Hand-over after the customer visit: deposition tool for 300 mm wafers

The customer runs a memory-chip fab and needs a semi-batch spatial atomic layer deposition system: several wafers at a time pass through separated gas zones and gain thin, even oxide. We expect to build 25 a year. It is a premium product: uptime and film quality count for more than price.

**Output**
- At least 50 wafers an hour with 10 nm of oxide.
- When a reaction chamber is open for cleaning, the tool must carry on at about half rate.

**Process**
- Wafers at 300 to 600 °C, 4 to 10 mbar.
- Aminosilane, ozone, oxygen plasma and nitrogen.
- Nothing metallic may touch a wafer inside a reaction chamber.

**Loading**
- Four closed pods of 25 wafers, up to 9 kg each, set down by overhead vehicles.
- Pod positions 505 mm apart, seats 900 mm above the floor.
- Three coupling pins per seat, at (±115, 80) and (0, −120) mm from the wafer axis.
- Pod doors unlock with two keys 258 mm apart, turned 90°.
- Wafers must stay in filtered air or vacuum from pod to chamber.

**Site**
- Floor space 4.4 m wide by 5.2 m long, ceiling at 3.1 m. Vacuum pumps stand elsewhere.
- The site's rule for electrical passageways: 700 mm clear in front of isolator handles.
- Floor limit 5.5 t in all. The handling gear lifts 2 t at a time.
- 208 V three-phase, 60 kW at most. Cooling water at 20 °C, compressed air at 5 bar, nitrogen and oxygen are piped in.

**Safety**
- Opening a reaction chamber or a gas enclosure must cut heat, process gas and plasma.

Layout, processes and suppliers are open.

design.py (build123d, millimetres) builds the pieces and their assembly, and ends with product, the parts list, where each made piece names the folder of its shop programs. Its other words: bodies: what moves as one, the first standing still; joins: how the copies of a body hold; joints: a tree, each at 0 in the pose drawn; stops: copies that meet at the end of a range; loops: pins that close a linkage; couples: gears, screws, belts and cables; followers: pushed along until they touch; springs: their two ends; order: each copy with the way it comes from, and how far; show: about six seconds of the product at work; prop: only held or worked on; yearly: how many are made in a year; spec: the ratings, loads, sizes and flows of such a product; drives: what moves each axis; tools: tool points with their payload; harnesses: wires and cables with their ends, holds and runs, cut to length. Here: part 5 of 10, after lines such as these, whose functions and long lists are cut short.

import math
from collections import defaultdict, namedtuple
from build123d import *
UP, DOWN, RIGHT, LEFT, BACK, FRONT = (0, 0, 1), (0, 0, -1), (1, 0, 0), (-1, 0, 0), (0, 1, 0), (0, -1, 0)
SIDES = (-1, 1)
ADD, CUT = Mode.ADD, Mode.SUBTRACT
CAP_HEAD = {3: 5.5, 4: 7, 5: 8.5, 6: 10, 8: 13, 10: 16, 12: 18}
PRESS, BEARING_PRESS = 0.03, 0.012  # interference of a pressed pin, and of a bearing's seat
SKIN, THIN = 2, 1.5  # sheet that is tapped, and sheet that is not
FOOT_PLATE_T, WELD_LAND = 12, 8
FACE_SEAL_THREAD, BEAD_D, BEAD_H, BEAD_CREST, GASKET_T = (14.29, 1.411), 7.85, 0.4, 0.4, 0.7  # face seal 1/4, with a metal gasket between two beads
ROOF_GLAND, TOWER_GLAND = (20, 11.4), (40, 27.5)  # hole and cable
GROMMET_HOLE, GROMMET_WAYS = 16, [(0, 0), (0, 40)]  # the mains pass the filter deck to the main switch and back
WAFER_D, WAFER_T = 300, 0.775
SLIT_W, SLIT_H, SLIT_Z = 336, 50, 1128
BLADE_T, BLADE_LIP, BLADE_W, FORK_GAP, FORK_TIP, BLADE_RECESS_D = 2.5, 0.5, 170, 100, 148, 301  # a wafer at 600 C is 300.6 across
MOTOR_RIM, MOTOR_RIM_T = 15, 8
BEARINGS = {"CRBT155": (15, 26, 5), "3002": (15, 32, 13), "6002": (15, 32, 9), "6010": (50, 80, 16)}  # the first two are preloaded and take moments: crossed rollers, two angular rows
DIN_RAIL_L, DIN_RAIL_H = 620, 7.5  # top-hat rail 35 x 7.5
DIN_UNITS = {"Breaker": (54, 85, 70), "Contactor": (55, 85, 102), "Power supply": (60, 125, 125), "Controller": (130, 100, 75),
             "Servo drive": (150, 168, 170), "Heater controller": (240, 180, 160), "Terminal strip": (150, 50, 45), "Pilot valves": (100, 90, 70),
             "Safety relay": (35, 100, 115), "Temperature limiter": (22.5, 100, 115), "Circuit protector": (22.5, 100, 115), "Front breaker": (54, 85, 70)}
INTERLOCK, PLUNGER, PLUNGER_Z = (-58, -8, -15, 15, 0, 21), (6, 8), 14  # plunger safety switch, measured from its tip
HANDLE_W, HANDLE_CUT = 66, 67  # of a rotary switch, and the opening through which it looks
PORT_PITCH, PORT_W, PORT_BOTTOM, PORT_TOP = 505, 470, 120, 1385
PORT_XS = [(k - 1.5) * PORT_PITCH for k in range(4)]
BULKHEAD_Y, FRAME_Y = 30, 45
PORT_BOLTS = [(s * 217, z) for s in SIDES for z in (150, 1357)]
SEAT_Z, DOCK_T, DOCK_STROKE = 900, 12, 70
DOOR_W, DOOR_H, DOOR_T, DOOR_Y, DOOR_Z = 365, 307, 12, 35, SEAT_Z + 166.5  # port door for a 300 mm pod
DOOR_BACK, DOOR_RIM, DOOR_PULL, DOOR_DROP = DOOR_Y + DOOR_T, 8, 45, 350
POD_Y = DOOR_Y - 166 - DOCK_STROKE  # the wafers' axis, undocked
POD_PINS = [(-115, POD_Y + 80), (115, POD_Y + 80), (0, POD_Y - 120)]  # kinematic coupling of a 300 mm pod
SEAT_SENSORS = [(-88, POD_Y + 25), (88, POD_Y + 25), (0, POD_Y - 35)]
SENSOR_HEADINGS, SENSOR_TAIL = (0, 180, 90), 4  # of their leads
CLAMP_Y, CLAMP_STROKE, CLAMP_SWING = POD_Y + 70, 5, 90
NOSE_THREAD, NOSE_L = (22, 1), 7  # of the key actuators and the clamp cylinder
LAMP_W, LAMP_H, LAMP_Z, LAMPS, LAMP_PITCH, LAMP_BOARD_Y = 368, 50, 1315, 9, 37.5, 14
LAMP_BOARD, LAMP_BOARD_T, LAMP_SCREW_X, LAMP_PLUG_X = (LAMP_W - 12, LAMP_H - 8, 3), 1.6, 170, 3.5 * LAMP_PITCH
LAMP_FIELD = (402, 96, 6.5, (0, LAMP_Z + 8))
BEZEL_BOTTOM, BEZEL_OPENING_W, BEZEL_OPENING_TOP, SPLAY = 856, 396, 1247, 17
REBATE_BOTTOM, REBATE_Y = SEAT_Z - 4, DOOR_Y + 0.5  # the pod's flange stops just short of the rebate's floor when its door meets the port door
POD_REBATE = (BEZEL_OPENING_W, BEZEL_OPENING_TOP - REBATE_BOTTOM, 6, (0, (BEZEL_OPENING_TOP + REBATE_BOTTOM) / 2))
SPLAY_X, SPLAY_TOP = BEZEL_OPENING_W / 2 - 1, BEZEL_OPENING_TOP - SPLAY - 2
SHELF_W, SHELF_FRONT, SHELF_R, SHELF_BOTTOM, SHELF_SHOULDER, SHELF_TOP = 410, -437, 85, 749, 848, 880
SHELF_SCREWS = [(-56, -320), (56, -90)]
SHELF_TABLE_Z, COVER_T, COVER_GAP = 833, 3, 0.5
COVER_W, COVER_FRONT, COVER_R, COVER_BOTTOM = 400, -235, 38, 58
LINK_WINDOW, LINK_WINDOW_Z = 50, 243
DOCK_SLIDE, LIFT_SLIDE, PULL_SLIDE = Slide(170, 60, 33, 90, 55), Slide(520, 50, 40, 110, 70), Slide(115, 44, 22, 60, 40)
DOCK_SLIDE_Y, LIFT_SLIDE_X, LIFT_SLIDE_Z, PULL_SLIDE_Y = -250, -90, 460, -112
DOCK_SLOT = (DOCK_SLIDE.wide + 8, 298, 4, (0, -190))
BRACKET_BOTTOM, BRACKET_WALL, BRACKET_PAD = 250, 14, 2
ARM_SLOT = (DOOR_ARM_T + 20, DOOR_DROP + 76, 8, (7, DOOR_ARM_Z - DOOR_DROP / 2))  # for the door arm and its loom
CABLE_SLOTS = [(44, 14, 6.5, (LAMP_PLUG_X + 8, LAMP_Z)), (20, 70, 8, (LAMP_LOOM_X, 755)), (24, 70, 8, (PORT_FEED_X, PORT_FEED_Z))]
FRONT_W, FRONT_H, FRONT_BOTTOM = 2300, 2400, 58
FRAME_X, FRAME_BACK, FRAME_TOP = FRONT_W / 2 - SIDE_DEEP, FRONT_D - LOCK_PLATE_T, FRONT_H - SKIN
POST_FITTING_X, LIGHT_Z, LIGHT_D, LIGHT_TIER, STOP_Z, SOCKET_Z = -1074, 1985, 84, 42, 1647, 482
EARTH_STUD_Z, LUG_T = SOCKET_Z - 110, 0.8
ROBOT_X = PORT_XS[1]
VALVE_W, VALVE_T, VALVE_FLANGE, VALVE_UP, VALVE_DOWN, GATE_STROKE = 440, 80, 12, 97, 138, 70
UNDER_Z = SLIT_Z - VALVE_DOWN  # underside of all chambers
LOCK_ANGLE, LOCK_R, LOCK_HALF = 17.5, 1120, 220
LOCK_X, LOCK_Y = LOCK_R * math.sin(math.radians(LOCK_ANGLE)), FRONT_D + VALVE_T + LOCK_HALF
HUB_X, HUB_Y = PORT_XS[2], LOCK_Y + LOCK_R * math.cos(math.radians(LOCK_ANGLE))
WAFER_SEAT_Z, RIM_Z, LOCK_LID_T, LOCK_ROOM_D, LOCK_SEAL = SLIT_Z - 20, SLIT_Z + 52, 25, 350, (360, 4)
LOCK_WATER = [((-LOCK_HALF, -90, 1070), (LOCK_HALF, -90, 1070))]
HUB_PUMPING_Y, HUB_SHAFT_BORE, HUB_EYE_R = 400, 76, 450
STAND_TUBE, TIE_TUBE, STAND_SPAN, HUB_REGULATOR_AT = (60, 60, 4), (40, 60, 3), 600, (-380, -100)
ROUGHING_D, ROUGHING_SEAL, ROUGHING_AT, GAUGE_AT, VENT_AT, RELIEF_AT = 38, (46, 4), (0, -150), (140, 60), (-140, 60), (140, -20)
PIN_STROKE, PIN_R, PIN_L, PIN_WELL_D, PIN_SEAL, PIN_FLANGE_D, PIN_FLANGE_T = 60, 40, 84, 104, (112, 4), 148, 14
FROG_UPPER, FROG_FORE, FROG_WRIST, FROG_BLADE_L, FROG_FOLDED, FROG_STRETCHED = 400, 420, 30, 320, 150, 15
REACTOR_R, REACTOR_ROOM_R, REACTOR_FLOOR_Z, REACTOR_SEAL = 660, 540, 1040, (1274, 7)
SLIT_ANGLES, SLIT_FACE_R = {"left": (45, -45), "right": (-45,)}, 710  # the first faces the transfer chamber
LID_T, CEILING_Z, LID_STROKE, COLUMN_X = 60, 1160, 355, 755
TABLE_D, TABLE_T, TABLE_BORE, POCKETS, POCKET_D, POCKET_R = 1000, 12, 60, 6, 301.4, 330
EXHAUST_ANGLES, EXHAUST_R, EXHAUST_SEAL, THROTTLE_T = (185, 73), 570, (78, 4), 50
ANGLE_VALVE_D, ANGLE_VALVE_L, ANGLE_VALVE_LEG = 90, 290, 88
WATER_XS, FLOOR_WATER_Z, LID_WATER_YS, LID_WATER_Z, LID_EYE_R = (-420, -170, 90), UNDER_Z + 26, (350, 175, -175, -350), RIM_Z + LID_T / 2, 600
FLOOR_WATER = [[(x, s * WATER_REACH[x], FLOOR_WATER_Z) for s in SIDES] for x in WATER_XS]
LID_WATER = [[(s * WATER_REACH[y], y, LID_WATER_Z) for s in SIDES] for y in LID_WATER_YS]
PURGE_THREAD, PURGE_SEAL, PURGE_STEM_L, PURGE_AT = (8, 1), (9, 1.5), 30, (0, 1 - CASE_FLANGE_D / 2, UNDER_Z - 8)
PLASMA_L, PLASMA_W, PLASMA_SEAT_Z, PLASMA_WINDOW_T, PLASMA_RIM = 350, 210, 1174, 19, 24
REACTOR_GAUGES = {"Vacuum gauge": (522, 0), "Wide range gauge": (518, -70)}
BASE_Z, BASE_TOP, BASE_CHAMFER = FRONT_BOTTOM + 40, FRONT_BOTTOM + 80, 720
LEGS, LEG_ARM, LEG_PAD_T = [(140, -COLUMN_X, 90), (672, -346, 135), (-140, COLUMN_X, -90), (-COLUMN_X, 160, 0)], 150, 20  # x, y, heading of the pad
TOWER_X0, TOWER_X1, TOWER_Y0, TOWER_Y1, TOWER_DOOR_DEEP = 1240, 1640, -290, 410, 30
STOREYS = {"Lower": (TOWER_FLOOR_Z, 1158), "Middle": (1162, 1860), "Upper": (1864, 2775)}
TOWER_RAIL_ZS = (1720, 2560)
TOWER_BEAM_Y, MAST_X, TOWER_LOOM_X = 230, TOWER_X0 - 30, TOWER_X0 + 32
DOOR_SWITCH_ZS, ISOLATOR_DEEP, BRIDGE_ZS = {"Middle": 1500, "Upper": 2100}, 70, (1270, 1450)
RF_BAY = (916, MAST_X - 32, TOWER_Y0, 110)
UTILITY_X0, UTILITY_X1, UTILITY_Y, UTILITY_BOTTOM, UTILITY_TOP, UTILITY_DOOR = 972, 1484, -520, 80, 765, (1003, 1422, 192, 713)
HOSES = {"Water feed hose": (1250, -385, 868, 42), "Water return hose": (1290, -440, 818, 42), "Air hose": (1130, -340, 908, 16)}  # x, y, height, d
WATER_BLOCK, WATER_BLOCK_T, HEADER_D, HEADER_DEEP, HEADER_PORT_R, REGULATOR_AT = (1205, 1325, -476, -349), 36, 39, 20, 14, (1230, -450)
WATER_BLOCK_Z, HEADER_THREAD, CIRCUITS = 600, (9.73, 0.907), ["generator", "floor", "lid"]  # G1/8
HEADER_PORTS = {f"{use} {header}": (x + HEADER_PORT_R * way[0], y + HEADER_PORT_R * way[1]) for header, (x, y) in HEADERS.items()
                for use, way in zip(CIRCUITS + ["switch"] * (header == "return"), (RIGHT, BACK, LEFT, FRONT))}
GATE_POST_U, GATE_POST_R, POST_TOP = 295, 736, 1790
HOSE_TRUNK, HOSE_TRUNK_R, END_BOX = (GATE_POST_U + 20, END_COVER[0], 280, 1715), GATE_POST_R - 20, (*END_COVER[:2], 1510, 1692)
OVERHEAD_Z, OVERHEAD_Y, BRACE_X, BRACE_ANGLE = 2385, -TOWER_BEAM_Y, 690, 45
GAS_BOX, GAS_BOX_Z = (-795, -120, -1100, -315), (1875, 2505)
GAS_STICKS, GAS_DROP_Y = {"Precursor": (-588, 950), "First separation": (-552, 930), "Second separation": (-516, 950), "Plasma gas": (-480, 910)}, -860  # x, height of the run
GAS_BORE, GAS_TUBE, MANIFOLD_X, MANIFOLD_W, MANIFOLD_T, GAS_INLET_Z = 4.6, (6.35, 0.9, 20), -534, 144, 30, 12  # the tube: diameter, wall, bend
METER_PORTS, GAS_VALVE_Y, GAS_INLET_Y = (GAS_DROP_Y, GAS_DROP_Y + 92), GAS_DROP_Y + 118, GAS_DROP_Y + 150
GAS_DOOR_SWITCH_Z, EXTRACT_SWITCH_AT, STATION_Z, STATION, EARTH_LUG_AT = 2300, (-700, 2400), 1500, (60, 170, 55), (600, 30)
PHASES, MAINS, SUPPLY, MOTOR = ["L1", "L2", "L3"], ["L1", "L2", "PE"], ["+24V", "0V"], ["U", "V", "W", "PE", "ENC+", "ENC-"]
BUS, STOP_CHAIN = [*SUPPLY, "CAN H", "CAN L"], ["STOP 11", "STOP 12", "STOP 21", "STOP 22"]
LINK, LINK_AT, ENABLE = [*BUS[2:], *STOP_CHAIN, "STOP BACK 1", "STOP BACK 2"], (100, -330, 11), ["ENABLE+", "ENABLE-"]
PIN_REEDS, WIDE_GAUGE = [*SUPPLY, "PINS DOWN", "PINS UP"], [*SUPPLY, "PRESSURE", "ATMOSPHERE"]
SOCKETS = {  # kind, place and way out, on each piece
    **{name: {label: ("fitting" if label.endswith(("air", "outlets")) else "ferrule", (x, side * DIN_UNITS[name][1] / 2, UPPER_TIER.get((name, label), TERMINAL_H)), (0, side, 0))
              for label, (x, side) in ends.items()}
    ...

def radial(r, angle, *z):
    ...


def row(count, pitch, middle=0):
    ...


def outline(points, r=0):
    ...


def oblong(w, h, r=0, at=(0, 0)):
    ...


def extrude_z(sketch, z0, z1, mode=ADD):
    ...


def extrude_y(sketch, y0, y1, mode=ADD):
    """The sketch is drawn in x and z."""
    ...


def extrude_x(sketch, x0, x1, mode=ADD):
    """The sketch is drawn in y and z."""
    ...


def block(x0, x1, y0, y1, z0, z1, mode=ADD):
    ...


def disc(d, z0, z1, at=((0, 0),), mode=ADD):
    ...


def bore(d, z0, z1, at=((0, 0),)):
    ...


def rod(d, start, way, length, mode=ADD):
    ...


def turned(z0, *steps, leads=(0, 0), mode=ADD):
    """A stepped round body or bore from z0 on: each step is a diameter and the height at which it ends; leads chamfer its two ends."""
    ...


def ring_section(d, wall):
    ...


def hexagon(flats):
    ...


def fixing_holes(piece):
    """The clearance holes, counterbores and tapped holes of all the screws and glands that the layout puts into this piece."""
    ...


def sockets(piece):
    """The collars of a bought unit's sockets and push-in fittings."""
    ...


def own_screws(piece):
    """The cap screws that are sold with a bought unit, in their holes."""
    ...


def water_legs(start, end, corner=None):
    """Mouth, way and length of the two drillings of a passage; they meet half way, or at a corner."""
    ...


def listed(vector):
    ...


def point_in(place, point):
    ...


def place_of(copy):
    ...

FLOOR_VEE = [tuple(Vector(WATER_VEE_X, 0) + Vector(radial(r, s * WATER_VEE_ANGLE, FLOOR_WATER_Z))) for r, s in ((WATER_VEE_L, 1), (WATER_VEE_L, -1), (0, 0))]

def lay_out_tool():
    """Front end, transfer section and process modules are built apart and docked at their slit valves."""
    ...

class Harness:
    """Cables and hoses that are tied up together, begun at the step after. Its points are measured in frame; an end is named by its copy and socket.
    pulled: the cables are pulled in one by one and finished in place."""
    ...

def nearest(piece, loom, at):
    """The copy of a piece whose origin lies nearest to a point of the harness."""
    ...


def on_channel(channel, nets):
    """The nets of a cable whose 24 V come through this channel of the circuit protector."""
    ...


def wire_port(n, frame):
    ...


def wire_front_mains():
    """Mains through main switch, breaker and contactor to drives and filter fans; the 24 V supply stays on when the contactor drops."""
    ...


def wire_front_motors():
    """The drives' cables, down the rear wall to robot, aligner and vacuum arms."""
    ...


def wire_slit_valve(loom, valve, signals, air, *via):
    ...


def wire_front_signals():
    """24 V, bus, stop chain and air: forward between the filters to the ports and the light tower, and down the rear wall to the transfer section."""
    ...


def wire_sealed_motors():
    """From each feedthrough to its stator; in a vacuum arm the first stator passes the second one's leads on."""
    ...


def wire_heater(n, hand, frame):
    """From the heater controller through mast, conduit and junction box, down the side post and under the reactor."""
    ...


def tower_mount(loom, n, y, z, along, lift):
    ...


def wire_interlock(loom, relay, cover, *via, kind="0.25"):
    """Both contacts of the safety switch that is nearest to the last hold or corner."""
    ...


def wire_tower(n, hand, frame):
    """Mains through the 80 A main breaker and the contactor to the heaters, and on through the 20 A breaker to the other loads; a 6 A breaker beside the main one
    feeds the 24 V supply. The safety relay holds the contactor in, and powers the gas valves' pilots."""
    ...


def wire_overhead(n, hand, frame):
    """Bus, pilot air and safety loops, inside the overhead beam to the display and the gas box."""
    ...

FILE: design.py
def wire_module(n, hand, frame):
    """Down the tower, into the generator bay and under the reactor."""
    controller, pilots, generator = f"Controller-{n + 1}", f"Pilot valves-{n + 1}", f"RF generator-{n}"
    loom, x, y, shelf = Harness(f"{hand} module", generator, frame, pulled=True), TOWER_LOOM_X, 300, STOREYS["Upper"][0]
    wall = lambda z: tower_mount(loom, n, y, z, DOWN, 15 if z > 1500 else 20)
    top, upper, middle = wall(2300), wall(2050), wall(1430)
    inputs, bus, drive_unit = loom.end(controller, "inputs", top, tied=True), loom.end(controller, "bus", top, tied=True), loom.end(f"Servo drive-{n + 3}", "motors", top)
    riser = loom.run(top, upper, (x, y, shelf), (x, y, TOWER_RAIL_ZS[0]), wall(1540), middle, (x + 3, y, STOREYS["Middle"][0]), wall(920), cover="braid")
    loads, air = loom.end(f"Terminal strip-{n + 1}", "loads", middle), loom.end(pilots, "outlets", middle, tied=True)
    nodes = [loom.end(pilots, "bus", upper, (x + 20, 240, shelf - 15), (x, 154, 1820))]

    # Safety relay: the tower's doors, and safe torque off for table and lid
    relay = loom.end(f"Safety relay-{n}", "loops", middle, tied=True)
    for (storey, z), hold in zip(DOOR_SWITCH_ZS.items(), (middle, upper)):
        wire_interlock(loom, relay, f"{storey.upper()} DOOR", hold, (x - 10, y, z), (1370, TOWER_Y1 - 25, z), loom.mount(f"{storey} tower wrap-{n}", (1450, TOWER_Y1 - 7, z), RIGHT))
    loom.cable("0.25", relay, drive_unit, [f"{axis} STO {k}" for axis in ("TABLE", "LID") for k in (1, 2)])

    # Generator bay, with the air from the utility box and the loop onto the lid
    turn = loom.run(riser, tower_mount(loom, n, 40, 780, FRONT, 11), cover="ties")
    low = WATER_BLOCK_Z - 190
    tie = loom.run(turn, (x, -30, 770), tower_mount(loom, n, -50, 580, DOWN, 4), (x, -50, low), tower_mount(loom, n, -200, low, FRONT, 4))
    probe = loom.run(tie, loom.through(f"Lower tower wrap-{n}", (x, TOWER_Y0, low), BACK, 20), (1360, -350, low), (1360, -450, low), (*HEADER_PORTS["switch return"], low),
                     loom.end(f"Flow switch-{n}", "signal"), cover="sleeve")
    loom.cable("0.25", relay, probe, [*SUPPLY, "WATER OK"])
    bay = loom.run(turn, (1310, -100, 780), loom.through(f"Lower tower wrap-{n}", (TOWER_X0, -100, 780), RIGHT, 50), loom.fork((1190, -100, 780), LEFT), cover="braid")
    hose_x, hose_y = HOSES["Air hose"][:2]
    source = loom.end(f"Air hose-{n}", "air", bay, (hose_x, -130, 740), loom.through(f"Generator bay-{n}", (hose_x, TOWER_Y0, 690), BACK, 24), (hose_x, hose_y, 690))
    loom.hose(8, source, loom.end(pilots, "air", middle, (1360, 214, 1650), (1360, 214, 1830), (x, 214, 1830)))
    loom.cable("4", loads, loom.end(generator, "mains", bay), MAINS, 12)
    nodes.append(loom.end(generator, "bus", bay))
    loom.cable("0.25", relay, loom.end(generator, "enable", bay), ENABLE)
    grommet = loom.mount(f"Generator bay lid-{n}", loom.through(f"Generator bay lid-{n}", (1047, 10, STOREYS["Lower"][1]), DOWN, 21), UP)
    fork = loom.run(bay, grommet, 950, (1047, 10, 1700), (760, 8, 1620), loom.fork((610, 6, 1460), LEFT))
    loom.ready_made("coax RG-393", 10, loom.end(generator, "coax", grommet), loom.end(f"Matching box-{n}", "coax", fork))
    loom.cable("0.25 screened robot", loom.end(generator, "match", grommet), loom.end(f"Matching box-{n}", "bus", fork), BUS, 1)
    wire_interlock(loom, relay, "RF HOOD", fork, (570, 15, 1455), (POCKET_R + PLASMA_L / 2 + 22, 55, 1420), kind="0.25 robot")
    side = loom.run(fork, (570, 15, 1440), (540, 135, 1345), loom.strap(f"Plasma housing-{n}", (POCKET_R + 110, PLASMA_W / 2 + 24, 1345), LEFT, (0, 3, 0)))
    loom.hose(4, air, loom.end(nearest("Purge valve", loom, (0, 0, RIM_Z)), "air", side, (360, 135, 1345), loom.mount(f"Matching box-{n}", (230, 103, 1430), LEFT), (140, 103, 1430), (0, 0, 1400)))

    # Along the outrigger, up the lid's column and under the reactor
    body = f"{hand.capitalize()} reactor body-1"
    under = lambda at, along, off: loom.mount(body, (*at, UNDER_Z - off), along)
    base = loom.run(riser, wall(640), wall(380), (1310, y, 220), loom.through(f"Lower tower wrap-{n}", (TOWER_X0, y, 220), RIGHT, 50),
                    loom.mount(f"Tower beam-{2 * n}", (1000, TOWER_BEAM_Y, BASE_TOP + 19), LEFT), cover="braid")
    column = loom.run(base, loom.mount(f"Lid actuator column-{2 * n}", (COLUMN_X, 69, 440), UP), cover="ties")
    head = loom.run(column, loom.mount(f"Lid actuator column-{2 * n}", (COLUMN_X, 68, 820), UP), cover="ties")
    wire_interlock(loom, relay, "LID", head, (COLUMN_X, 68, 870), (700, 66, 930), (COLUMN_X - 45, 0, 1020))
    first = loom.run(head, under((580, 130), LEFT, 17), cover="ties")
    at, out = loom.unit.point((*EARTH_LUG_AT, UNDER_Z)), loom.unit.way(BACK)
    lug = loom.add_end("earth lug", {"on": body, "by": "ring M6", "at": at, "out": out, "row": DOWN, **loom.waits_for(body)}, Vector(at) + Vector(out) * 20, out, [head, (620, 125, 960)])
    loom.singles(16, loads, lug, ["PE"])
    second = loom.run(first, under((340, 130), LEFT, 10), under((100, 130), LEFT, 10), cover="ties")
    third = loom.run(second, (-80, 130, 980), under((-300, 0), LEFT, 7))
    rear = loom.run(third, (-370, 0, 975), (-420, 50, 880), (-700, 160, 880), *(loom.mount(f"Reactor leg-{4 * n}", (-710, 160, z), DOWN) for z in (800, 560)))
    for k, via in ((2 * n - 1, [rear, (-705, 160, 280), (55 - COLUMN_X, 0, 280)]), (2 * n, [base, (890, 180, 200), (55 + COLUMN_X, 0, 230)])):
        loom.cable("0.5 screened", drive_unit, loom.end(f"Lid actuator column-{k}", "supply", *via), [*MOTOR, "BRAKE+", "BRAKE-"], 1)
    mast = [loom.mount(f"Mast-{2 * n - 1}", (-COLUMN_X, OVERHEAD_Y + 35, z), UP) for z in (680, 950, 1200)]
    station = loom.end(f"Stop station-{n}", "lead", rear, (-705, 160, 490), (-655, 100, 490), (-655, -120, 490), (-COLUMN_X, OVERHEAD_Y + 35, 540), *mast, (-800, OVERHEAD_Y + 35, 1290))
    loom.cable("0.25", relay, station, [*STOP_CHAIN, "+24V", "LID HOLD 1", "LID HOLD 2"])
    loom.cable("0.5", inputs, loom.end(f"Precursor jacket-{n}", "lead", third), on_channel("jacket", [*SUPPLY, "PT100+", "PT100-"]), 1.7)
    for k, hold in ((2 * n - 1, [third, (-370, -10, 970), (-385, -120, 860)]), (2 * n, [second, (20, 135, 975), under((20, 360), BACK, 4), (20, 430, 960), (-10, 450, 820)])):
        valve = f"Isolation valve-{k}"
        fork = loom.run(*hold, loom.fork(loom.on(valve, (-70, 140, -150)), radial(1, EXHAUST_ANGLES[1 - k % 2], 0)), cover="ties")
        nodes.append(loom.end(f"Throttle valve-{k}", "bus", fork, loom.on(valve, (0, 140, -150))))
        tie = loom.run(fork, loom.on(valve, (0, 110, -160)), loom.mount(valve, loom.on(valve, (0, ANGLE_VALVE_D / 2 + 5, -250)), DOWN))
        below = loom.on(valve, (0, 90, -ANGLE_VALVE_L - 80))
        loom.hose(4, air, loom.end(valve, "air", tie, below, loom.on(valve, (0, 15, -ANGLE_VALVE_L - 90))))
        loom.cable("0.25", relay, loom.end(valve, "switch", tie, below, loom.on(valve, (0, 32, -ANGLE_VALVE_L - 80))), [f"EXHAUST {k} OPEN {contact}" for contact in (13, 14)])  # frees the process gases
    purge_y = PURGE_AT[1] - PURGE_STEM_L
    loom.hose(4, air, loom.end(f"Shaft purge valve-{n}", "air", second, (135, 130, 980), under((135, -40), FRONT, 3), (135, purge_y, 985), (100, purge_y, 845), (0, purge_y, 845)))
    case = loom.run(second, loom.mount(f"Table motor case-{n}", (0, 145, 740), DOWN))
    loom.cable("0.75 screened", drive_unit, loom.end(f"Motor feedthrough-{n + 2}", "outside", case, (0, 145, 470), (0, 0, 470)), MOTOR, 2)
    for (piece, at), nets in zip(REACTOR_GAUGES.items(), ([*SUPPLY, "PRESSURE", "COMMON"], WIDE_GAUGE)):
        gauge = loom.end(nearest(piece, loom, (*at, UNDER_Z)), "signal", first, (500, 130, 960), (490, 110, 785), (*at, 785))
        loom.cable("0.14 screened", inputs, gauge, on_channel("sensors", nets))
    forward = loom.run(first, (430, 130, 980), *(under((430, at), FRONT, 10) for at in (-20, -300)), cover="ties")
    for angle in SLIT_ANGLES[hand]:
        valve, onward = nearest("Slit valve body", loom, radial(SLIT_FACE_R, angle, SLIT_Z)), (430, math.copysign(360, angle), 965)
        spur = forward if angle < 0 else loom.run(first, (430, 130, 975), under((430, 300), BACK, 8), cover="ties")
        wire_slit_valve(loom, valve, inputs, air, spur, onward, loom.on(valve, (130, -260, -10)), loom.mount(valve, loom.on(valve, (130, -380, 13)), DOWN), loom.on(valve, (130, -600, -70)))
        if angle == SLIT_ANGLES[hand][0]:
            link = loom.coupling("front link", valve, BACK, f"front signals.{hand} link", spur, onward, loom.on(valve, (LINK_AT[0], -190, LINK_AT[2])), **loom.waits_for(valve))
            loom.cable("0.25 screened", relay, link, LINK)
            cylinder, beside = f"Pin cylinder body-{n + 2}", lambda off, z: radial(POCKET_R + off, angle, z)
            tie = loom.run(spur, onward, beside(50, 870), loom.mount(cylinder, beside(28, 790), DOWN))
            loom.hose(4, air, loom.end(cylinder, "air", tie, beside(70, 680), beside(0, 670)), 2)
            loom.cable("0.25", relay, loom.end(cylinder, "reeds", tie, beside(70, 690), loom.on(cylinder, (0, 16, -195))), PIN_REEDS)  # no torque at the table unless the pins are down
    ozone = loom.run(forward, (430, -420, 980), under((200, -420), LEFT, 8), (-35, -450, 975), under((-35, -600), FRONT, 8))
    loom.cable("4", loads, loom.end(f"Ozone generator-{n}", "mains", ozone, (-20, -750, 865), (-20, -850, 865)), ["L2", "L3", "PE"], 9.6)
    loom.cable("0.25", relay, loom.end(f"Ozone generator-{n}", "enable", ozone, (-35, -750, 880), (-35, -885, 880)), ENABLE)
    nodes.append(loom.end(f"Ozone generator-{n}", "bus", ozone, (-55, -750, 880), (-55, -850, 880)))
    for node in nodes:
        channel, amps = ("throttles", 1.2) if "Throttle" in node else ("bus", 0.4)
        loom.cable("0.25 screened", bus, node, on_channel(channel, BUS), amps)

def plumb_module(n, hand, frame):
    """Three water circuits from the manifold and back (RF generator 4 l/min, floor and lid 6 each), nitrogen to the lid's centre and the spindle, and oxygen to the ozone generator."""
    box, body, lid, match, ozone = f"Utility box-{n}", f"{hand.capitalize()} reactor body-1", f"Reactor lid-{n}", f"Matching box-{n}", f"Ozone generator-{n}"
    loom, (x, y), low = Harness(f"{hand} services", f"RF generator-{n}", frame, pulled=True), (sum(WATER_BLOCK[:2]) / 2, -400), BASE_TOP + 10
    fork, floor = loom.fork((x, y, WATER_BLOCK_Z - 250), DOWN), loom.strap(box, (1130, y, UTILITY_BOTTOM + SKIN), LEFT, (0, 0, 14))
    ports = {name: loom.port(name, f"Water manifold-{n}", (*at, WATER_BLOCK_Z), DOWN, fork, d=HEADER_THREAD[0]) for name, at in HEADER_PORTS.items() if name != "switch return"}
    nitrogen = loom.end(f"Nitrogen regulator-{n + 1}", "out", fork)
    feed = Harness(f"{hand} nitrogen feed", f"RF generator-{n}", frame, pulled=True)
    fab = feed.inlet("fab nitrogen", box, (*REGULATOR_AT, UTILITY_BOTTOM), UP, 12)
    feed.gas_hose(fab, feed.end(f"Nitrogen regulator-{n + 1}", "in", fab))
    oxygen = loom.inlet("fab oxygen", box, (x + 40, y - 60, UTILITY_BOTTOM), UP, 12)
    loom.run(floor, (1200, y - 10, 105), (x - 10, y - 60, 190), (x + 40, y - 60, 190), oxygen)
    # RF generator
    generator, bay_x = f"RF generator-{n}", sum(RF_BAY[:2]) / 2 - 35
    bay = loom.run(fork, (x, y, 260), (bay_x, y, 260), loom.strap(box, (UTILITY_X0 + SKIN, y, 580), UP, (11, 0, 0)), (bay_x, y, 710),
                   loom.fork(loom.through(f"Generator bay-{n}", (bay_x, TOWER_Y0, 710), BACK, 32), BACK), cover="braid")
    for port, socket in (("feed", "water in"), ("return", "water out")):
        loom.hose(10, ports[f"generator {port}"], loom.end(generator, socket, bay))
    outside = loom.run(fork, (x, y, 100), floor, loom.through(box, (UTILITY_X0, y, 125), RIGHT, 50), loom.fork((910, y, 140), LEFT), cover="braid")
    # Up the trunk and over a loop onto the lid: matching box with the coil, then the lid itself
    gate = lambda u, r, z: tuple(point_in(Rot(0, 0, 45), (u, -r, z)))
    u, r, deck = sum(HOSE_TRUNK[:2]) / 2, HOSE_TRUNK_R + SKIN, RIM_Z + LID_T
    top = loom.run(outside, (840, y + 20, 160), gate(u, r + 20, 220), *(loom.strap(f"Hose trunk-{n}", gate(u, r, z), UP, gate(0, 12, 0)) for z in row(5, 320, 1040)), cover="ties")
    side = (POCKET_R + 110, -PLASMA_W / 2 - 24)
    hood = loom.run(top, 900, gate(u, r + 12, 1880), (side[0], side[1] - 14, 1880), loom.strap(f"Plasma housing-{n}", (*side, 1345), DOWN, (0, -14, 0)), cover="grey spiral")
    tie = loom.run(hood, (side[0], -155, deck + 25), loom.mount(lid, (360, -215, deck + 7), LEFT))
    loom.hose(10, ports["lid feed"], loom.end(match, "water in", tie, (POCKET_R - 60, -215, deck + 7), loom.on(match, (-60, -215, 30))))
    loom.gas_hose(nitrogen, loom.end(nearest("Purge valve", loom, (0, 0, deck)), "gas", tie, loom.mount(lid, (100, -215, deck + 4), LEFT), (0, -215, deck + 18)))
    loom.hose(10, loom.port("lid out", lid, LID_WATER[-1][1], RIGHT, hood, (side[0] + 10, -155, deck + 25), loom.mount(lid, (560, -215, deck + 6), RIGHT), (670, -225, deck + 6), (625, LID_WATER_YS[-1], LID_WATER_Z)),
              ports["lid return"])
    # Through the base duct and up a leg: ozone generator, then the reactor's floor
    leg_x, leg_y = LEGS[0][0], 50 - COLUMN_X
    beam = loom.run(outside, (850, y + 30, 160), (860, -150, 170), loom.mount(f"Front beam-{n}", (COLUMN_X, -150, low), LEFT), cover="ties")
    duct = loom.run(beam, (660, -150, low), gate(230, 655, low),
                    *(loom.mount(f"Base duct-{n}", gate(along, BASE_CHAMFER - 10, low + SKIN), gate(-1, 0, 0)) for along in (40, -160)), cover="ties")
    leg = loom.run(duct, gate(-GATE_POST_U, 680, low), (leg_x, leg_y + 10, low + 20), *(loom.mount(f"Reactor leg-{4 * n - 3}", (leg_x, leg_y, z), UP) for z in (380, 720)), cover="ties")
    for source, socket in ((ports["floor feed"], "water in"), (oxygen, "oxygen")):
        at = SOCKETS["Ozone generator"][socket][1][0]
        end = loom.end(ozone, socket, leg, (leg_x, leg_y, 820), (at, -740, 820), (at, -740, FLOOR_WATER_Z))
        loom.gas_hose(source, end) if source is oxygen else loom.hose(10, source, end)
    (first_in, first_out), (second_out, second_in), (third_in, third_out) = FLOOR_WATER
    vee_in, vee_out = ((mouth, tuple(-inward), tuple(Vector(mouth) - inward * 105)) for mouth, inward, length in water_legs(*FLOOR_VEE))  # mouth, way out, corner
    inner_leg = [loom.mount(f"Reactor leg-{4 * n - 2}", gate(230, BASE_CHAMFER - 46, z), UP) for z in (380, 720)]
    loom.hose(10, loom.port("floor out", body, *vee_out[:2], beam, (660, -150, low + 20), gate(230, 660, 230), *inner_leg, (*vee_out[2][:2], 900), vee_out[2]), ports["floor return"])
    under = [loom.mount(body, (40, at, UNDER_Z - 4), BACK) for at in (-520, -290)]
    loom.gas_hose(nitrogen, loom.end(f"Shaft purge valve-{n}", "gas", leg, (leg_x, leg_y + 10, 820), (40, -600, UNDER_Z - 15), *under))
    # From unit to unit
    link = lambda name: Harness(f"{hand} {name} water", f"@{hand} module rack", frame, pulled=True)
    loom = link("ozone")
    start = loom.end(ozone, "water out")
    loom.hose(10, start, loom.port("floor in", body, first_in, FRONT, start))
    for name, outlet, inlet, y, way in (("first floor", first_out, second_in, COLUMN_X - 30, BACK), ("second floor", second_out, third_in, 40 - COLUMN_X, FRONT)):
        loom = link(name)
        start = loom.port("out", body, outlet, way)
        loom.hose(10, start, loom.port("in", body, inlet, way, start, *((at[0], y, FLOOR_WATER_Z) for at in (outlet, inlet))))
    loom = link("third floor")
    start = loom.port("out", body, third_out, BACK)
    ties = [loom.mount(body, radial(REACTOR_R - 20, angle, UNDER_Z - 6), radial(1, angle - 90, 0)) for angle in (58, 34)]
    loom.hose(10, start, loom.port("in", body, *vee_in[:2], start, (third_out[0], COLUMN_X - 30, FLOOR_WATER_Z), (200, 690, 965), *ties, (640, 290, 935), (*vee_in[2][:2], 925), vee_in[2]))
    loom = link("lid")
    start = loom.end(match, "water out")
    ties = [loom.mount(lid, (*at, deck + 6), along) for at, along in (((60, 190), BACK), ((480, 260), RIGHT))]
    loom.hose(10, start, loom.port("lid in", lid, LID_WATER[0][1], RIGHT, start, loom.on(match, (-270, 50, 30)), (60, 110, deck + 10), ties[0], (60, 260, deck + 6), ties[1],
                                   (665, 250, deck + 6), (625, LID_WATER_YS[0], LID_WATER_Z)))
    for k, name in enumerate(("first lid", "second lid", "third lid")):
        loom, way = link(name), Vector(SIDES[k % 2], 0)
        outlet, inlet = (Vector(ends[k % 2]) for ends in LID_WATER[k:k + 2])
        start = loom.port("out", lid, outlet, way)
        over_ear = [loom.mount(lid, (REACTOR_R + 30, 0, deck + 6), FRONT)] if k % 2 else []
        loom.hose(10, start, loom.port("in", lid, inlet, way, start, tuple(outlet + way * 65), *over_ear, tuple(inlet + way * 65)))


def plumb_gas_box(n, hand, frame):
    """Bellows hoses from the fab's lines, through the roof to the manifold's inlets, and carrier nitrogen to the vaporiser."""
    y, z = GAS_INLET_Y + 185, GAS_BOX_Z[0] + SKIN + GAS_INLET_Z
    for gas, (x, run) in GAS_STICKS.items():
        loom = Harness(f"{hand} {gas.lower()} supply", f"Gas box top-{n}", frame, pulled=True)
        fab = loom.inlet("fab line", f"Gas box top-{n}", (x - 150, y, GAS_BOX_Z[1]), DOWN, 22)
        inlet = loom.port("inlet", f"Gas manifold-{n}", (x, GAS_INLET_Y, z), BACK, fab, (x - 150, y, z + 300), (x, y, z + 100), (x, y, z), d=FACE_SEAL_THREAD[0])
        loom.ready_made("316L bellows hose 10x6", 10, fab, inlet)
    loom, x, y = Harness(f"{hand} carrier supply", f"Gas box top-{n}", frame, pulled=True), GAS_STICKS["Precursor"][0] - 150, sum(METER_PORTS) / 2
    fab = loom.inlet("fab line", f"Gas box top-{n}", (x, y, GAS_BOX_Z[1]), DOWN, 22)
    loom.ready_made("316L bellows hose 10x6", 10, fab, loom.end(f"Vaporiser-{n}", "carrier", fab, loom.on(f"Vaporiser-{n}", (-150, 0, 60))))


def plumb_vents():
    """Nitrogen to the vent valves of both locks and the transfer chamber."""
    loom, x, z, valve_z = Harness("vent nitrogen", "@transfer section", Pos(HUB_X, HUB_Y), pulled=True), -(STAND_SPAN + STAND_TUBE[0]) / 2 - 4, 820, UNDER_Z - 18
    fab = loom.inlet("fab nitrogen", None, (x - 50, -STAND_SPAN / 2, 0), UP)
    loom.gas_hose(fab, loom.end("Nitrogen regulator-1", "in", fab, *(loom.mount("Stand leg-3", (x, -STAND_SPAN / 2, at), UP) for at in (260, 560))))
    source, lock_y = loom.end("Nitrogen regulator-1", "out"), LOCK_Y - HUB_Y
    front, back = (loom.run(source, (*HUB_REGULATOR_AT, z), loom.mount(f"Stand leg-{k}", (x, s * STAND_SPAN / 2, z), BACK)) for s, k in zip(SIDES, (3, 2)))
    across = loom.run(front, (x, -420, z), (-20, -440, z), loom.mount("Slit valve body-1", loom.on("Slit valve body-1", (162, z - SLIT_Z, 37)), radial(1, 90 - LOCK_ANGLE, 0)))
    for middle, via in (((-LOCK_X, lock_y), [front, (x, -380, z)]), ((LOCK_X, lock_y), [across, (-110, lock_y + VENT_AT[1], z)]), ((0, HUB_PUMPING_Y), [back, (x, 365, z)])):
        at = Vector(middle) + Vector(VENT_AT)
        loom.gas_hose(source, loom.end(nearest("Purge valve", loom, (at.X, at.Y, UNDER_Z)), "gas", *via, *((at.X - 70, at.Y, high) for high in (z, valve_z))))


def plumb_locks():
    """Water from the floor through both locks' cooling floors, and back."""
    (x, y, z), inner = LOCK_WATER[0][1], []
    link = Harness("lock water link", "@transfer section", Pos(HUB_X, LOCK_Y))
    for s, hand in zip(SIDES, ("Left", "Right")):
        loom, body, wall = Harness(f"{hand.lower()} lock water", "@transfer section", link.unit.frame), f"{hand} lock body-1", (s * (LOCK_X + x + 70), FRAME_BACK + THIN + 5 - LOCK_Y)
        fab = loom.inlet("fab water", None, (*wall, 0), UP)
        ties = [loom.mount("Lower rear panel-1", (*wall, at), UP) for at in row(3, 320, 480)]
        loom.hose(10, fab, loom.port("port", body, (s * (LOCK_X + x), y, z), (s, 0, 0), fab, *ties, (*wall, 860), (wall[0], y, z)))
        inner.append(link.port(hand, body, (s * (LOCK_X - x), y, z), (-s, 0, 0), *inner))
    link.hose(10, *inner)


def bond_wrist_strap():
    loom = Harness("wrist strap earth", "@left lower post cover")
    at = [POST_FITTING_X, FRAME_Y, EARTH_STUD_Z]
    stud = loom.add_end("stud", {"on": "Corner post-1", "by": "ring M4", "at": at, "out": UP, "row": FRONT}, Vector(at) + Vector(0, 0, 16), UP, ())
    tag = loom.run(stud, 130, (POST_FITTING_X + 30, 25, (EARTH_STUD_Z + SOCKET_Z) / 2), loom.end("Wrist strap socket-1", "tag"))
    loom.wires("1.5 mm2", stud, tag, ["PE"])


def wire_tool():
    for n, x in enumerate(PORT_XS, 1):
        wire_port(n, Pos(x, 0, 0))
    wire_front_mains()
    wire_front_motors()
    wire_front_signals()
    wire_sealed_motors()
    bond_wrist_strap()
    plumb_vents()
    plumb_locks()
    for n, hand in enumerate(("left", "right"), 1):
        frame = place_of(f"{hand.capitalize()} reactor body-1")
        for wire in (wire_tower, wire_heater, wire_overhead, wire_module, plumb_module, plumb_gas_box):
            wire(n, hand, frame)


def cooling_flow(copy, inlet, outlet):
    """Water through a straight drilling."""
    inward = (Vector(outlet) - Vector(inlet)).normalized() * 3
    ends = [listed(point_in(place_of(copy), at)) for at in (Vector(inlet) + inward, Vector(outlet) - inward)]
    return {"of": "water", "bar": 4, "in": ends[0], "out": ends[1], "bore": 8}


def all_ports(axis, value):
    return {f"port {n + 1} {axis}": value for n in range(len(PORT_XS))}


tool = lay_out_tool()
wire_tool()

POD_REACH, LOCK_REACH, STATION_REACH = 46.5, 75, 2 * (FROG_FOLDED - FROG_STRETCHED)
SHOW = [{"move": move, "seconds": seconds} for seconds, move in (
    (0.5, all_ports("clamp", CLAMP_SWING) | all_ports("dock", DOCK_STROKE)),
    (0.3, all_ports("left key", 90) | all_ports("right key", 90) | all_ports("door pull", DOOR_PULL)),
    (0.5, all_ports("door lift", DOOR_DROP) | {"robot lift": -60}),
    (0.5, {"robot reach": POD_REACH}),
    (0.5, {"robot reach": 0, "robot lift": 0}),
    (0.6, {"track": HUB_X - LOCK_X - ROBOT_X, "robot turn": 180, "aligner": 360, "left lock outer gate": GATE_STROKE, "left reactor gate": GATE_STROKE, "right lock inner gate": GATE_STROKE}),
    (0.6, {"robot reach": LOCK_REACH, "lower arm swing": -STATION_REACH / 2, "lower arm reach": STATION_REACH, "upper arm swing": -STATION_REACH / 2, "upper arm reach": STATION_REACH}),
    (0.2, {"right lock pins": PIN_STROKE}),
    (0.6, {"robot reach": 0, "lower arm swing": 0, "lower arm reach": 0, "upper arm swing": 0, "upper arm reach": 0}),
    (0.5, {"left lock outer gate": 0, "left reactor gate": 0, "right lock inner gate": 0, "right lock pins": 0, "upper arm swing": LOCK_ANGLE - 135, "track": 2 * PORT_PITCH}),
    (0.8, {"left table": 360, "right table": 360}),
    (0.7, {"left lid": LID_STROKE, "right lid": LID_STROKE}),
)]


# ---- Standard parts and bought units that several modules share


def cap_screw(d, length):
    turned(-length, (d, 0), (CAP_HEAD[d], d))
    extrude_z(hexagon(0.8 * d), 0.45 * d, d, CUT)


def button_screw(d, length):
    revolve(Plane.XZ * outline([(0, -length), (d / 2, -length), (d / 2, 0), (0.95 * d, 0), (0.9 * d, 0.2 * d), (0.45 * d, 0.55 * d), (0, 0.55 * d)]), Axis.Z)
    extrude_z(hexagon(0.6 * d), 0.2 * d, d, CUT)


def hex_bolt(d, length):
    disc(d, -length, 0)
    extrude_z(hexagon(CAP_HEAD[d]), 0, 0.65 * d)


def bearing_ring(size, outer):
    d, outside, width = BEARINGS[size]
    race = d + (outside - d) / 3
    disc(outside if outer else race, 0, width)
    bore(race + 0.06 if outer else d, 0, width)


def preloaded_ring(size, outer):
    d, outside, width = BEARINGS[size]
    bearing_ring(size, outer)
    play = 0.02 * outer
    extrude_z(ring_section(d + 2 * (outside - d) / 3 + 3 * play, (outside - d) / 4), width / 5 - play, 4 * width / 5 + play, CUT if outer else ADD)


def stator(motor):
    turned(0, (motor.d + 2 * MOTOR_RIM, MOTOR_RIM_T), (motor.d, motor.high - 4))
    turned(0, (motor.bore, motor.high / 2), (motor.rotor + 0.1, motor.high), mode=CUT)


def rotor(motor):
    disc(motor.rotor, motor.high / 2 + 0.05, motor.high)
    bore(motor.bore, 0, motor.high)


def din_unit(name):
    w, h, deep = DIN_UNITS[name]
    extrude_x(outline([(-h / 2, -4), (h / 2, -4), (h / 2, 0.7 * deep), (h / 2 - 14, 0.7 * deep), (h / 2 - 14, deep), (14 - h / 2, deep), (14 - h / 2, 0.7 * deep), (-h / 2, 0.7 * deep)]), -w / 2, w / 2)
    extrude_x(outline([(-17.55, 0), (-17.55, -1.05), (-16.9, -1.05), (-18, -4), (18, -4), (16.9, -1.05), (17.55, -1.05), (17.55, 0)]), -w / 2, w / 2, CUT)  # rail catch


def switch_handle(at, z):
    """A lockable rotary handle, on a front that stands z + 8 proud."""
    extrude_z(oblong(HANDLE_W, HANDLE_W, 6, at), 0, z + 8)
    disc(46, z + 8, z + 24, [at])
    extrude_z(oblong(HANDLE_W - 2, 14, 5, at), z + 24, z + 46)


def plunger_notch(edge, y, deep):
    """In the left lip of a wrap, for the plunger of the door's safety switch."""
    block(edge + 10, edge + 31, y - 6, y + 6, -deep, SKIN - deep, CUT)


def cable_gland(hole, cable, wall):
    """The body and dome nut, on z = 0; the nut closes the seal round the cable."""
    extrude_z(hexagon(1.25 * hole), 0, 0.2 * hole)
    turned(0, (hole, 0.45 * hole), (1.2 * hole, 1.2 * hole), leads=(0, 0.15 * hole))
    extrude_z(hexagon(1.25 * hole), 0.45 * hole, 0.9 * hole)
    turned(-hole, (hole - 2 * wall, 0.7 * hole), (cable, 1.2 * hole), mode=CUT)


def fork_blade(root, centre, root_w):
    """A fork along x; lips at its root and tips keep the wafer on centre."""
    half = [(root, root_w / 2), (centre - 190, root_w / 2), (centre - 110, BLADE_W / 2), (centre + FORK_TIP, BLADE_W / 2), (centre + FORK_TIP, FORK_GAP / 2), (centre - 55, FORK_GAP / 2)]
    extrude_z(outline([(x, -y) for x, y in half] + half[::-1], 8), 0, BLADE_T + BLADE_LIP)
    bore(BLADE_RECESS_D, BLADE_T, BLADE_T + BLADE_LIP, [(centre, 0)])
    block(root, centre - 170, -BLADE_W, BLADE_W, BLADE_T, BLADE_T + BLADE_LIP, CUT)


def make_wafer():
    # Wafer 300 with its notch
    with BuildPart() as piece:
        disc(WAFER_D, 0, WAFER_T)
        extrude_z(outline([(WAFER_D / 2 - 1, 0), (WAFER_D / 2 + 1, -2), (WAFER_D / 2 + 1, 2)]), 0, WAFER_T, CUT)
    return piece.part


def make_levelling_foot():
    with BuildPart() as piece:
        revolve(Plane.XZ * outline([(0, 0), (40, 0), (40, 6), (14, 18), (8, 20), (8, 57), (0, 57)]), Axis.Z)
        extrude_z(hexagon(24), 22, 31)
        extrude_z(hexagon(24), 38, 46)
        extrude_z(oblong(100, 60, 5), FRONT_BOTTOM - FOOT_PLATE_T, FRONT_BOTTOM)
    return piece.part


def make_roof_gland():
    # Four barbed fingers snap behind the sheet
    with BuildPart() as piece:
        r, tip = ROOF_GLAND[0] / 2, -THIN - 6
        revolve(Plane.XZ * outline([(0, 0), (r - 0.1, 0), (r - 0.1, -THIN - 0.1), (r + 0.4, -THIN - 0.1), (r - 0.5, tip), (0, tip)]), Axis.Z)
        for w, h in ((3 * r, 3), (3, 3 * r)):
            extrude_z(oblong(w, h), tip, 0, CUT)
        cable_gland(*ROOF_GLAND, 1.3)
    return piece.part


def make_deck_grommet():
    with BuildPart() as piece:
        extrude_z(oblong(24, GROMMET_WAYS[1][1] + 24, 10, (0, GROMMET_WAYS[1][1] / 2)), 0, 3)
        disc(GROMMET_HOLE - 0.1, -SKIN - 0.1, 0, GROMMET_WAYS)
        disc(GROMMET_HOLE + 1.2, -SKIN - 2, -SKIN - 0.1, GROMMET_WAYS)
        bore(ROOF_GLAND[1], -SKIN - 2, 3, GROMMET_WAYS)
    return piece.part


def make_tower_gland():
    with BuildPart() as piece:
        disc(TOWER_GLAND[0], -10, 0)
        cable_gland(*TOWER_GLAND, 4)
    return piece.part


def make_bearing_crbt155_inner():
    with BuildPart() as piece:
        preloaded_ring("CRBT155", outer=False)
    return piece.part


def make_bearing_crbt155_outer():
    with BuildPart() as piece:
        preloaded_ring("CRBT155", outer=True)
    return piece.part


def make_bearing_3002_inner():
    with BuildPart() as piece:
        preloaded_ring("3002", outer=False)
    return piece.part


def make_bearing_3002_outer():
    with BuildPart() as piece:
        preloaded_ring("3002", outer=True)
    return piece.part


def make_bearing_6002_inner():
    with BuildPart() as piece:
        bearing_ring("6002", outer=False)
    return piece.part


def make_bearing_6002_outer():
    with BuildPart() as piece:
        bearing_ring("6002", outer=True)
    return piece.part


def make_bearing_6010_inner():
    with BuildPart() as piece:
        bearing_ring("6010", outer=False)
    return piece.part


def make_bearing_6010_outer():
    with BuildPart() as piece:
        bearing_ring("6010", outer=True)
    return piece.part


def make_din_rail():
    with BuildPart() as piece:
        half = [(13.5, 0), (13.5, DIN_RAIL_H - 1), (17.5, DIN_RAIL_H - 1), (17.5, DIN_RAIL_H), (12.5, DIN_RAIL_H), (12.5, 1)]
        extrude_x(outline(half + [(-y, z) for y, z in half[::-1]]), -DIN_RAIL_L / 2, DIN_RAIL_L / 2)
        own_screws("DIN rail")
    return piece.part


def make_breaker():
    with BuildPart() as piece:
        din_unit("Breaker")
    return piece.part


def make_front_breaker():
    with BuildPart() as piece:
        din_unit("Front breaker")
    return piece.part


def make_contactor():
    with BuildPart() as piece:
        din_unit("Contactor")
    return piece.part


def make_power_supply():
    with BuildPart() as piece:
        din_unit("Power supply")
    return piece.part


def make_controller():
    with BuildPart() as piece:
        din_unit("Controller")
    return piece.part


def make_servo_drive():
    with BuildPart() as piece:
        din_unit("Servo drive")
    return piece.part


def make_heater_controller():
    with BuildPart() as piece:
        din_unit("Heater controller")
    return piece.part


def make_terminal_strip():
    with BuildPart() as piece:
        din_unit("Terminal strip")
    return piece.part


def make_pilot_valves():
    with BuildPart() as piece:
        din_unit("Pilot valves")
        sockets("Pilot valves")
    return piece.part


def make_safety_relay():
    # Either stop button, an open tower door or the limiter drops the contactor; an open lid, hood or gas box, or lost water or extract, takes heat, RF, ozone,
    # gas and the table's torque away; the lid has torque only while both of its buttons are held
    with BuildPart() as piece:
        din_unit("Safety relay")
    return piece.part


def make_temperature_limiter():
    # Has a thermocouple of its own, and latches off at 800 C
    with BuildPart() as piece:
        din_unit("Temperature limiter")
    return piece.part


def make_circuit_protector():
    with BuildPart() as piece:
        din_unit("Circuit protector")
    return piece.part


def make_interlock_switch():
    with BuildPart() as piece:
        block(*INTERLOCK)
        rod(PLUNGER[0], (0, 0, PLUNGER_Z), LEFT, PLUNGER[1])
        own_screws("Interlock switch")
    return piece.part


# ---- Load port


def guide_rib(z, play=0):
    half = [(5 + play, z), (5 + play, z + 3 - play), (8 + play, z + 3 - play), (8 + play, z + 7 + play)]
    return outline(half + [(-y, h) for y, h in half[::-1]])


def slide_body(slide):
    end = slide.length / 2
    block(-end, end, -slide.wide / 2 - 12, slide.wide / 2 + 12, 0, 7)
    block(-end, end, -slide.wide / 2, slide.wide / 2, 7, slide.body)
    extrude_x(guide_rib(slide.body), -end, end)


def slide_table(slide):
    end = slide.table / 2
    block(-end, end, -slide.wide / 2, slide.wide / 2, slide.body + 0.5, slide.high)
    extrude_x(guide_rib(slide.body, 0.05), -end, end, CUT)


def nosed_can(d, length):
    """The case of a small actuator under z = 0, with a threaded nose above it."""
    turned(-length, (d, 0), (NOSE_THREAD[0], NOSE_L))
    turned(4 - length, (6.1, 0), (14, NOSE_L), mode=CUT)


def key_blank():
    """The latch key as it is turned: body, stem and a round head."""
    with BuildPart() as blank:
        turned(1 - DOOR_T, (10, 0), (5, 5), (14, 9))
    return blank.part


def shelf_plan(inset):
    with BuildSketch() as sketch:
        with Locations((0, SHELF_FRONT + inset)):
            Rectangle(SHELF_W - 2 * inset, BULKHEAD_Y - SHELF_FRONT - inset, align=(Align.CENTER, Align.MIN))
        fillet(sketch.vertices().group_by(Axis.Y)[0], SHELF_R - inset)
    return sketch.sketch


def shelf_crown(inset):
    """Across the shelf: low shoulders that sweep up to the deck under the dock plate."""
    half = [(SHELF_W, SHELF_BOTTOM), (SHELF_W, SHELF_SHOULDER - inset), (122 - inset / 3, SHELF_SHOULDER - inset), (79 - inset / 3, SHELF_TOP - inset)]
    with BuildSketch() as sketch:
        Polygon(*half, *[(-x, z) for x, z in half[::-1]], align=None)
        fillet([v for v in sketch.vertices() if 100 < abs(v.X) < SHELF_W / 2], 40 + inset)
        fillet(sketch.vertices().group_by(Axis.Y)[-1], 30 - inset)
    return sketch.sketch


def shelf_form(inset):
    draft = 0.045 * (SHELF_TOP + 5 - SHELF_BOTTOM)
    with BuildPart() as form:
        loft([Pos(0, 0, SHELF_BOTTOM) * shelf_plan(inset), Pos(0, 0, SHELF_TOP + 5) * shelf_plan(inset + draft)], ruled=True)
        extrude_y(shelf_crown(inset), SHELF_FRONT - 10, BULKHEAD_Y + 10, Mode.INTERSECT)
        tops = [face for face in form.faces() if face.normal_at().Z > 0.5]
        rim = [edge for face in tops for edge in face.edges() if edge.center().Y < BULKHEAD_Y - 1 and sum(edge in other.edges() for other in tops) == 1]
        fillet(rim, 8 - inset)
    return form.part


def bracket_casting(stock=0):
    """Table with two cheeks, a cross rib, the dock slide's pad and the cover's bosses; stock lies on the faces that are machined."""
    top, cheek, back = SHELF_TABLE_Z - BRACKET_PAD, COVER_W / 2 - COVER_T, BULKHEAD_Y + stock
    under = top - 10
    with BuildPart() as casting:
        extrude_z(shelf_plan(BRACKET_WALL), under, top)
        block(-cheek, cheek, BULKHEAD_Y - 10, back, under, top)
        for x in (-cheek, cheek - BRACKET_WALL):
            extrude_x(outline([(back, BRACKET_BOTTOM), (back, under), (-260, under), (-260, under - 20), (-100, 700), (-15, 480), (-15, BRACKET_BOTTOM)]), x, x + BRACKET_WALL)
        block(-cheek, cheek, -260, -250, under - 20, under)
        extrude_z(oblong(DOCK_SLIDE.wide + 30, DOCK_SLIDE.length + 6, 6, (0, DOCK_SLIDE_Y)), under - 3, SHELF_TABLE_Z + stock)
        disc(16, top, SHELF_TOP - COVER_T + stock, SHELF_SCREWS)
        extrude_z(oblong(120, 110, 20, (0, -85)), under, top, CUT)  # way for the dock's hoses and leads
        disc(24, under, top, SHELF_SCREWS)
    return casting.part


def make_bulkhead():
    # Carries the whole port and seals it against the frame; the front of a 300 mm pod enters its rebate.
    with BuildPart() as piece:
        block(-PORT_W / 2, PORT_W / 2, BULKHEAD_Y, FRAME_Y, PORT_BOTTOM, PORT_TOP)
        extrude_y(oblong(DOOR_W + 6, DOOR_H + 6, 15, (0, DOOR_Z)), BULKHEAD_Y, FRAME_Y, CUT)
        extrude_y(oblong(*POD_REBATE), BULKHEAD_Y, REBATE_Y, CUT)
        for slot in (ARM_SLOT, *CABLE_SLOTS):
            extrude_y(oblong(*slot), BULKHEAD_Y, FRAME_Y, CUT)
        fixing_holes("Bulkhead")
    return piece.part


def make_port_bezel():
    # Frames the door, with splayed jambs, and holds the status lamps.
    with BuildPart() as piece:
        extrude_y(oblong(PORT_W, PORT_TOP - BEZEL_BOTTOM, 4, (0, (PORT_TOP + BEZEL_BOTTOM) / 2)), 0, BULKHEAD_Y)
        extrude_y(oblong(BEZEL_OPENING_W, 2 * (BEZEL_OPENING_TOP - BEZEL_BOTTOM), 6.5, (0, BEZEL_BOTTOM)), 0, BULKHEAD_Y, CUT)
        for x in row(2, 2 * SPLAY_X):
            extrude_z(outline([(x - SPLAY, 0), (x + SPLAY, 0), (x, SPLAY)]), BEZEL_BOTTOM, SPLAY_TOP, CUT)
            run_out = Pos(x, 0, SPLAY_TOP) * outline([(0, 0), (0, SPLAY), (-SPLAY, 0)])  # the splay ends in the cutter's cone
            revolve(run_out, Axis((x, 0, SPLAY_TOP), BACK), 180, mode=CUT)
        extrude_y(oblong(*LAMP_FIELD), 0, 1, CUT)
        extrude_y(oblong(LAMP_W + 0.4, LAMP_H + 0.4, 3.2, (0, LAMP_Z)), 0, 3, CUT)
        extrude_y(oblong(LAMP_W, LAMP_H, 6.5, (0, LAMP_Z)), LAMP_BOARD_Y, BULKHEAD_Y, CUT)
        for x in row(LAMPS, LAMP_PITCH):
            rod(7, (x, 0, LAMP_Z), BACK, LAMP_BOARD_Y, CUT)
        for x, z in PORT_BOLTS[1::2]:
            rod(17, (x, 0, z), BACK, BULKHEAD_Y, CUT)
        fixing_holes("Port bezel")
    return piece.part


def make_lamp_strip():
    with BuildPart() as piece:
        extrude_z(oblong(LAMP_W, LAMP_H, 3), -3, 0)
        bore(13, -3, 0, [(x, 0) for x in row(LAMPS, LAMP_PITCH)])
    return piece.part


def make_lamp_board():
    # Nine status LEDs with their resistors, fuse and plug
    with BuildPart() as piece:
        extrude_z(oblong(*LAMP_BOARD), 0, LAMP_BOARD_T)
        fixing_holes("Lamp board")
    return piece.part


def make_shelf_bracket():
    with BuildPart() as piece:
        add(bracket_casting())
        fixing_holes("Shelf bracket")
    return piece.part


def make_shelf_cover():
    with BuildPart() as piece:
        add(shelf_form(0))
        add(shelf_form(COVER_T), mode=CUT)
        split(bisect_by=Plane.XZ.offset(COVER_GAP - BULKHEAD_Y))
        extrude_z(oblong(*DOCK_SLOT), SHELF_TOP - 10, SHELF_TOP, CUT)  # slot under the dock plate
        fixing_holes("Shelf cover")
    return piece.part


def make_lower_cover():
    with BuildPart() as piece:
        for inset, mode in ((0, ADD), (COVER_T, CUT)):
            extrude_z(oblong(COVER_W - 2 * inset, 2 * (-COVER_FRONT - inset), COVER_R - inset), COVER_BOTTOM, SHELF_BOTTOM - 2, mode)
        block(-COVER_W, COVER_W, BULKHEAD_Y, -COVER_FRONT, 0, SHELF_BOTTOM, CUT)
        extrude_y(oblong(38, 22, 8, (-25, 704)), COVER_FRONT, COVER_FRONT + COVER_T, CUT)  # finger hole
        fixing_holes("Lower cover")
    return piece.part


def make_link_window():
    # Target for a floor vehicle's optical link.
    with BuildPart() as piece:
        extrude_z(oblong(LINK_WINDOW, LINK_WINDOW, 1), 0, 2)
    return piece.part


def make_access_switch():
    with BuildPart() as piece:
        extrude_z(oblong(130, 36, 4), 0, 1.5)
    return piece.part


def make_dock_plate():
    with BuildPart() as piece:
        half = [(105, POD_Y - 144), (135, POD_Y - 100), (135, POD_Y + 156)]
        extrude_z(outline(half + [(-x, y) for x, y in half[::-1]], 20), SEAT_Z - DOCK_T, SEAT_Z)
        bore(8, SEAT_Z - DOCK_T, SEAT_Z, POD_PINS + SEAT_SENSORS)
        bore(12.5, SEAT_Z - DOCK_T, SEAT_Z, [(0, CLAMP_Y)])
        bore(NOSE_THREAD[0], SEAT_Z - DOCK_T, SEAT_Z - DOCK_T + NOSE_L + 2, [(0, CLAMP_Y)])
        fixing_holes("Dock plate")
    return piece.part


def make_kinematic_pin():
    # Load port pin, 12 across and 13 high.
    with BuildPart() as piece:
        turned(-10, (8 + PRESS, 0), (12, 13), leads=(0.8, 0))
        fillet(piece.edges().sort_by(Axis.Z)[-1], 5.5)
    return piece.part


def make_seat_sensor():
    with BuildPart() as piece:
        turned(-DOCK_T - SENSOR_TAIL, (6, -DOCK_T), (8, 0), (12, 1.5), (5, 5))
    return piece.part


def make_pod_clamp():
    # Stands crosswise while a pod is set down, then swings over the pod's hold-down lip and draws it onto the pins.
    with BuildPart() as piece:
        disc(12, -5, 14)
        extrude_z(oblong(18, 26, 4, (0, -5)), 14, 18)
        bore(6, -5, 9)
    return piece.part


def make_clamp_cylinder_body():
    with BuildPart() as piece:
        nosed_can(30, 28)
        sockets("Clamp cylinder body")
    return piece.part


def make_clamp_cylinder_rod():
    with BuildPart() as piece:
        disc(6, CLAMP_STROKE - 24, DOCK_T + 6)
    return piece.part


def make_dock_cylinder_body():
    with BuildPart() as piece:
        slide_body(DOCK_SLIDE)
        own_screws("Dock cylinder body")
        sockets("Dock cylinder body")
    return piece.part


def make_dock_cylinder_table():
    with BuildPart() as piece:
        slide_table(DOCK_SLIDE)
        fixing_holes("Dock cylinder table")
    return piece.part
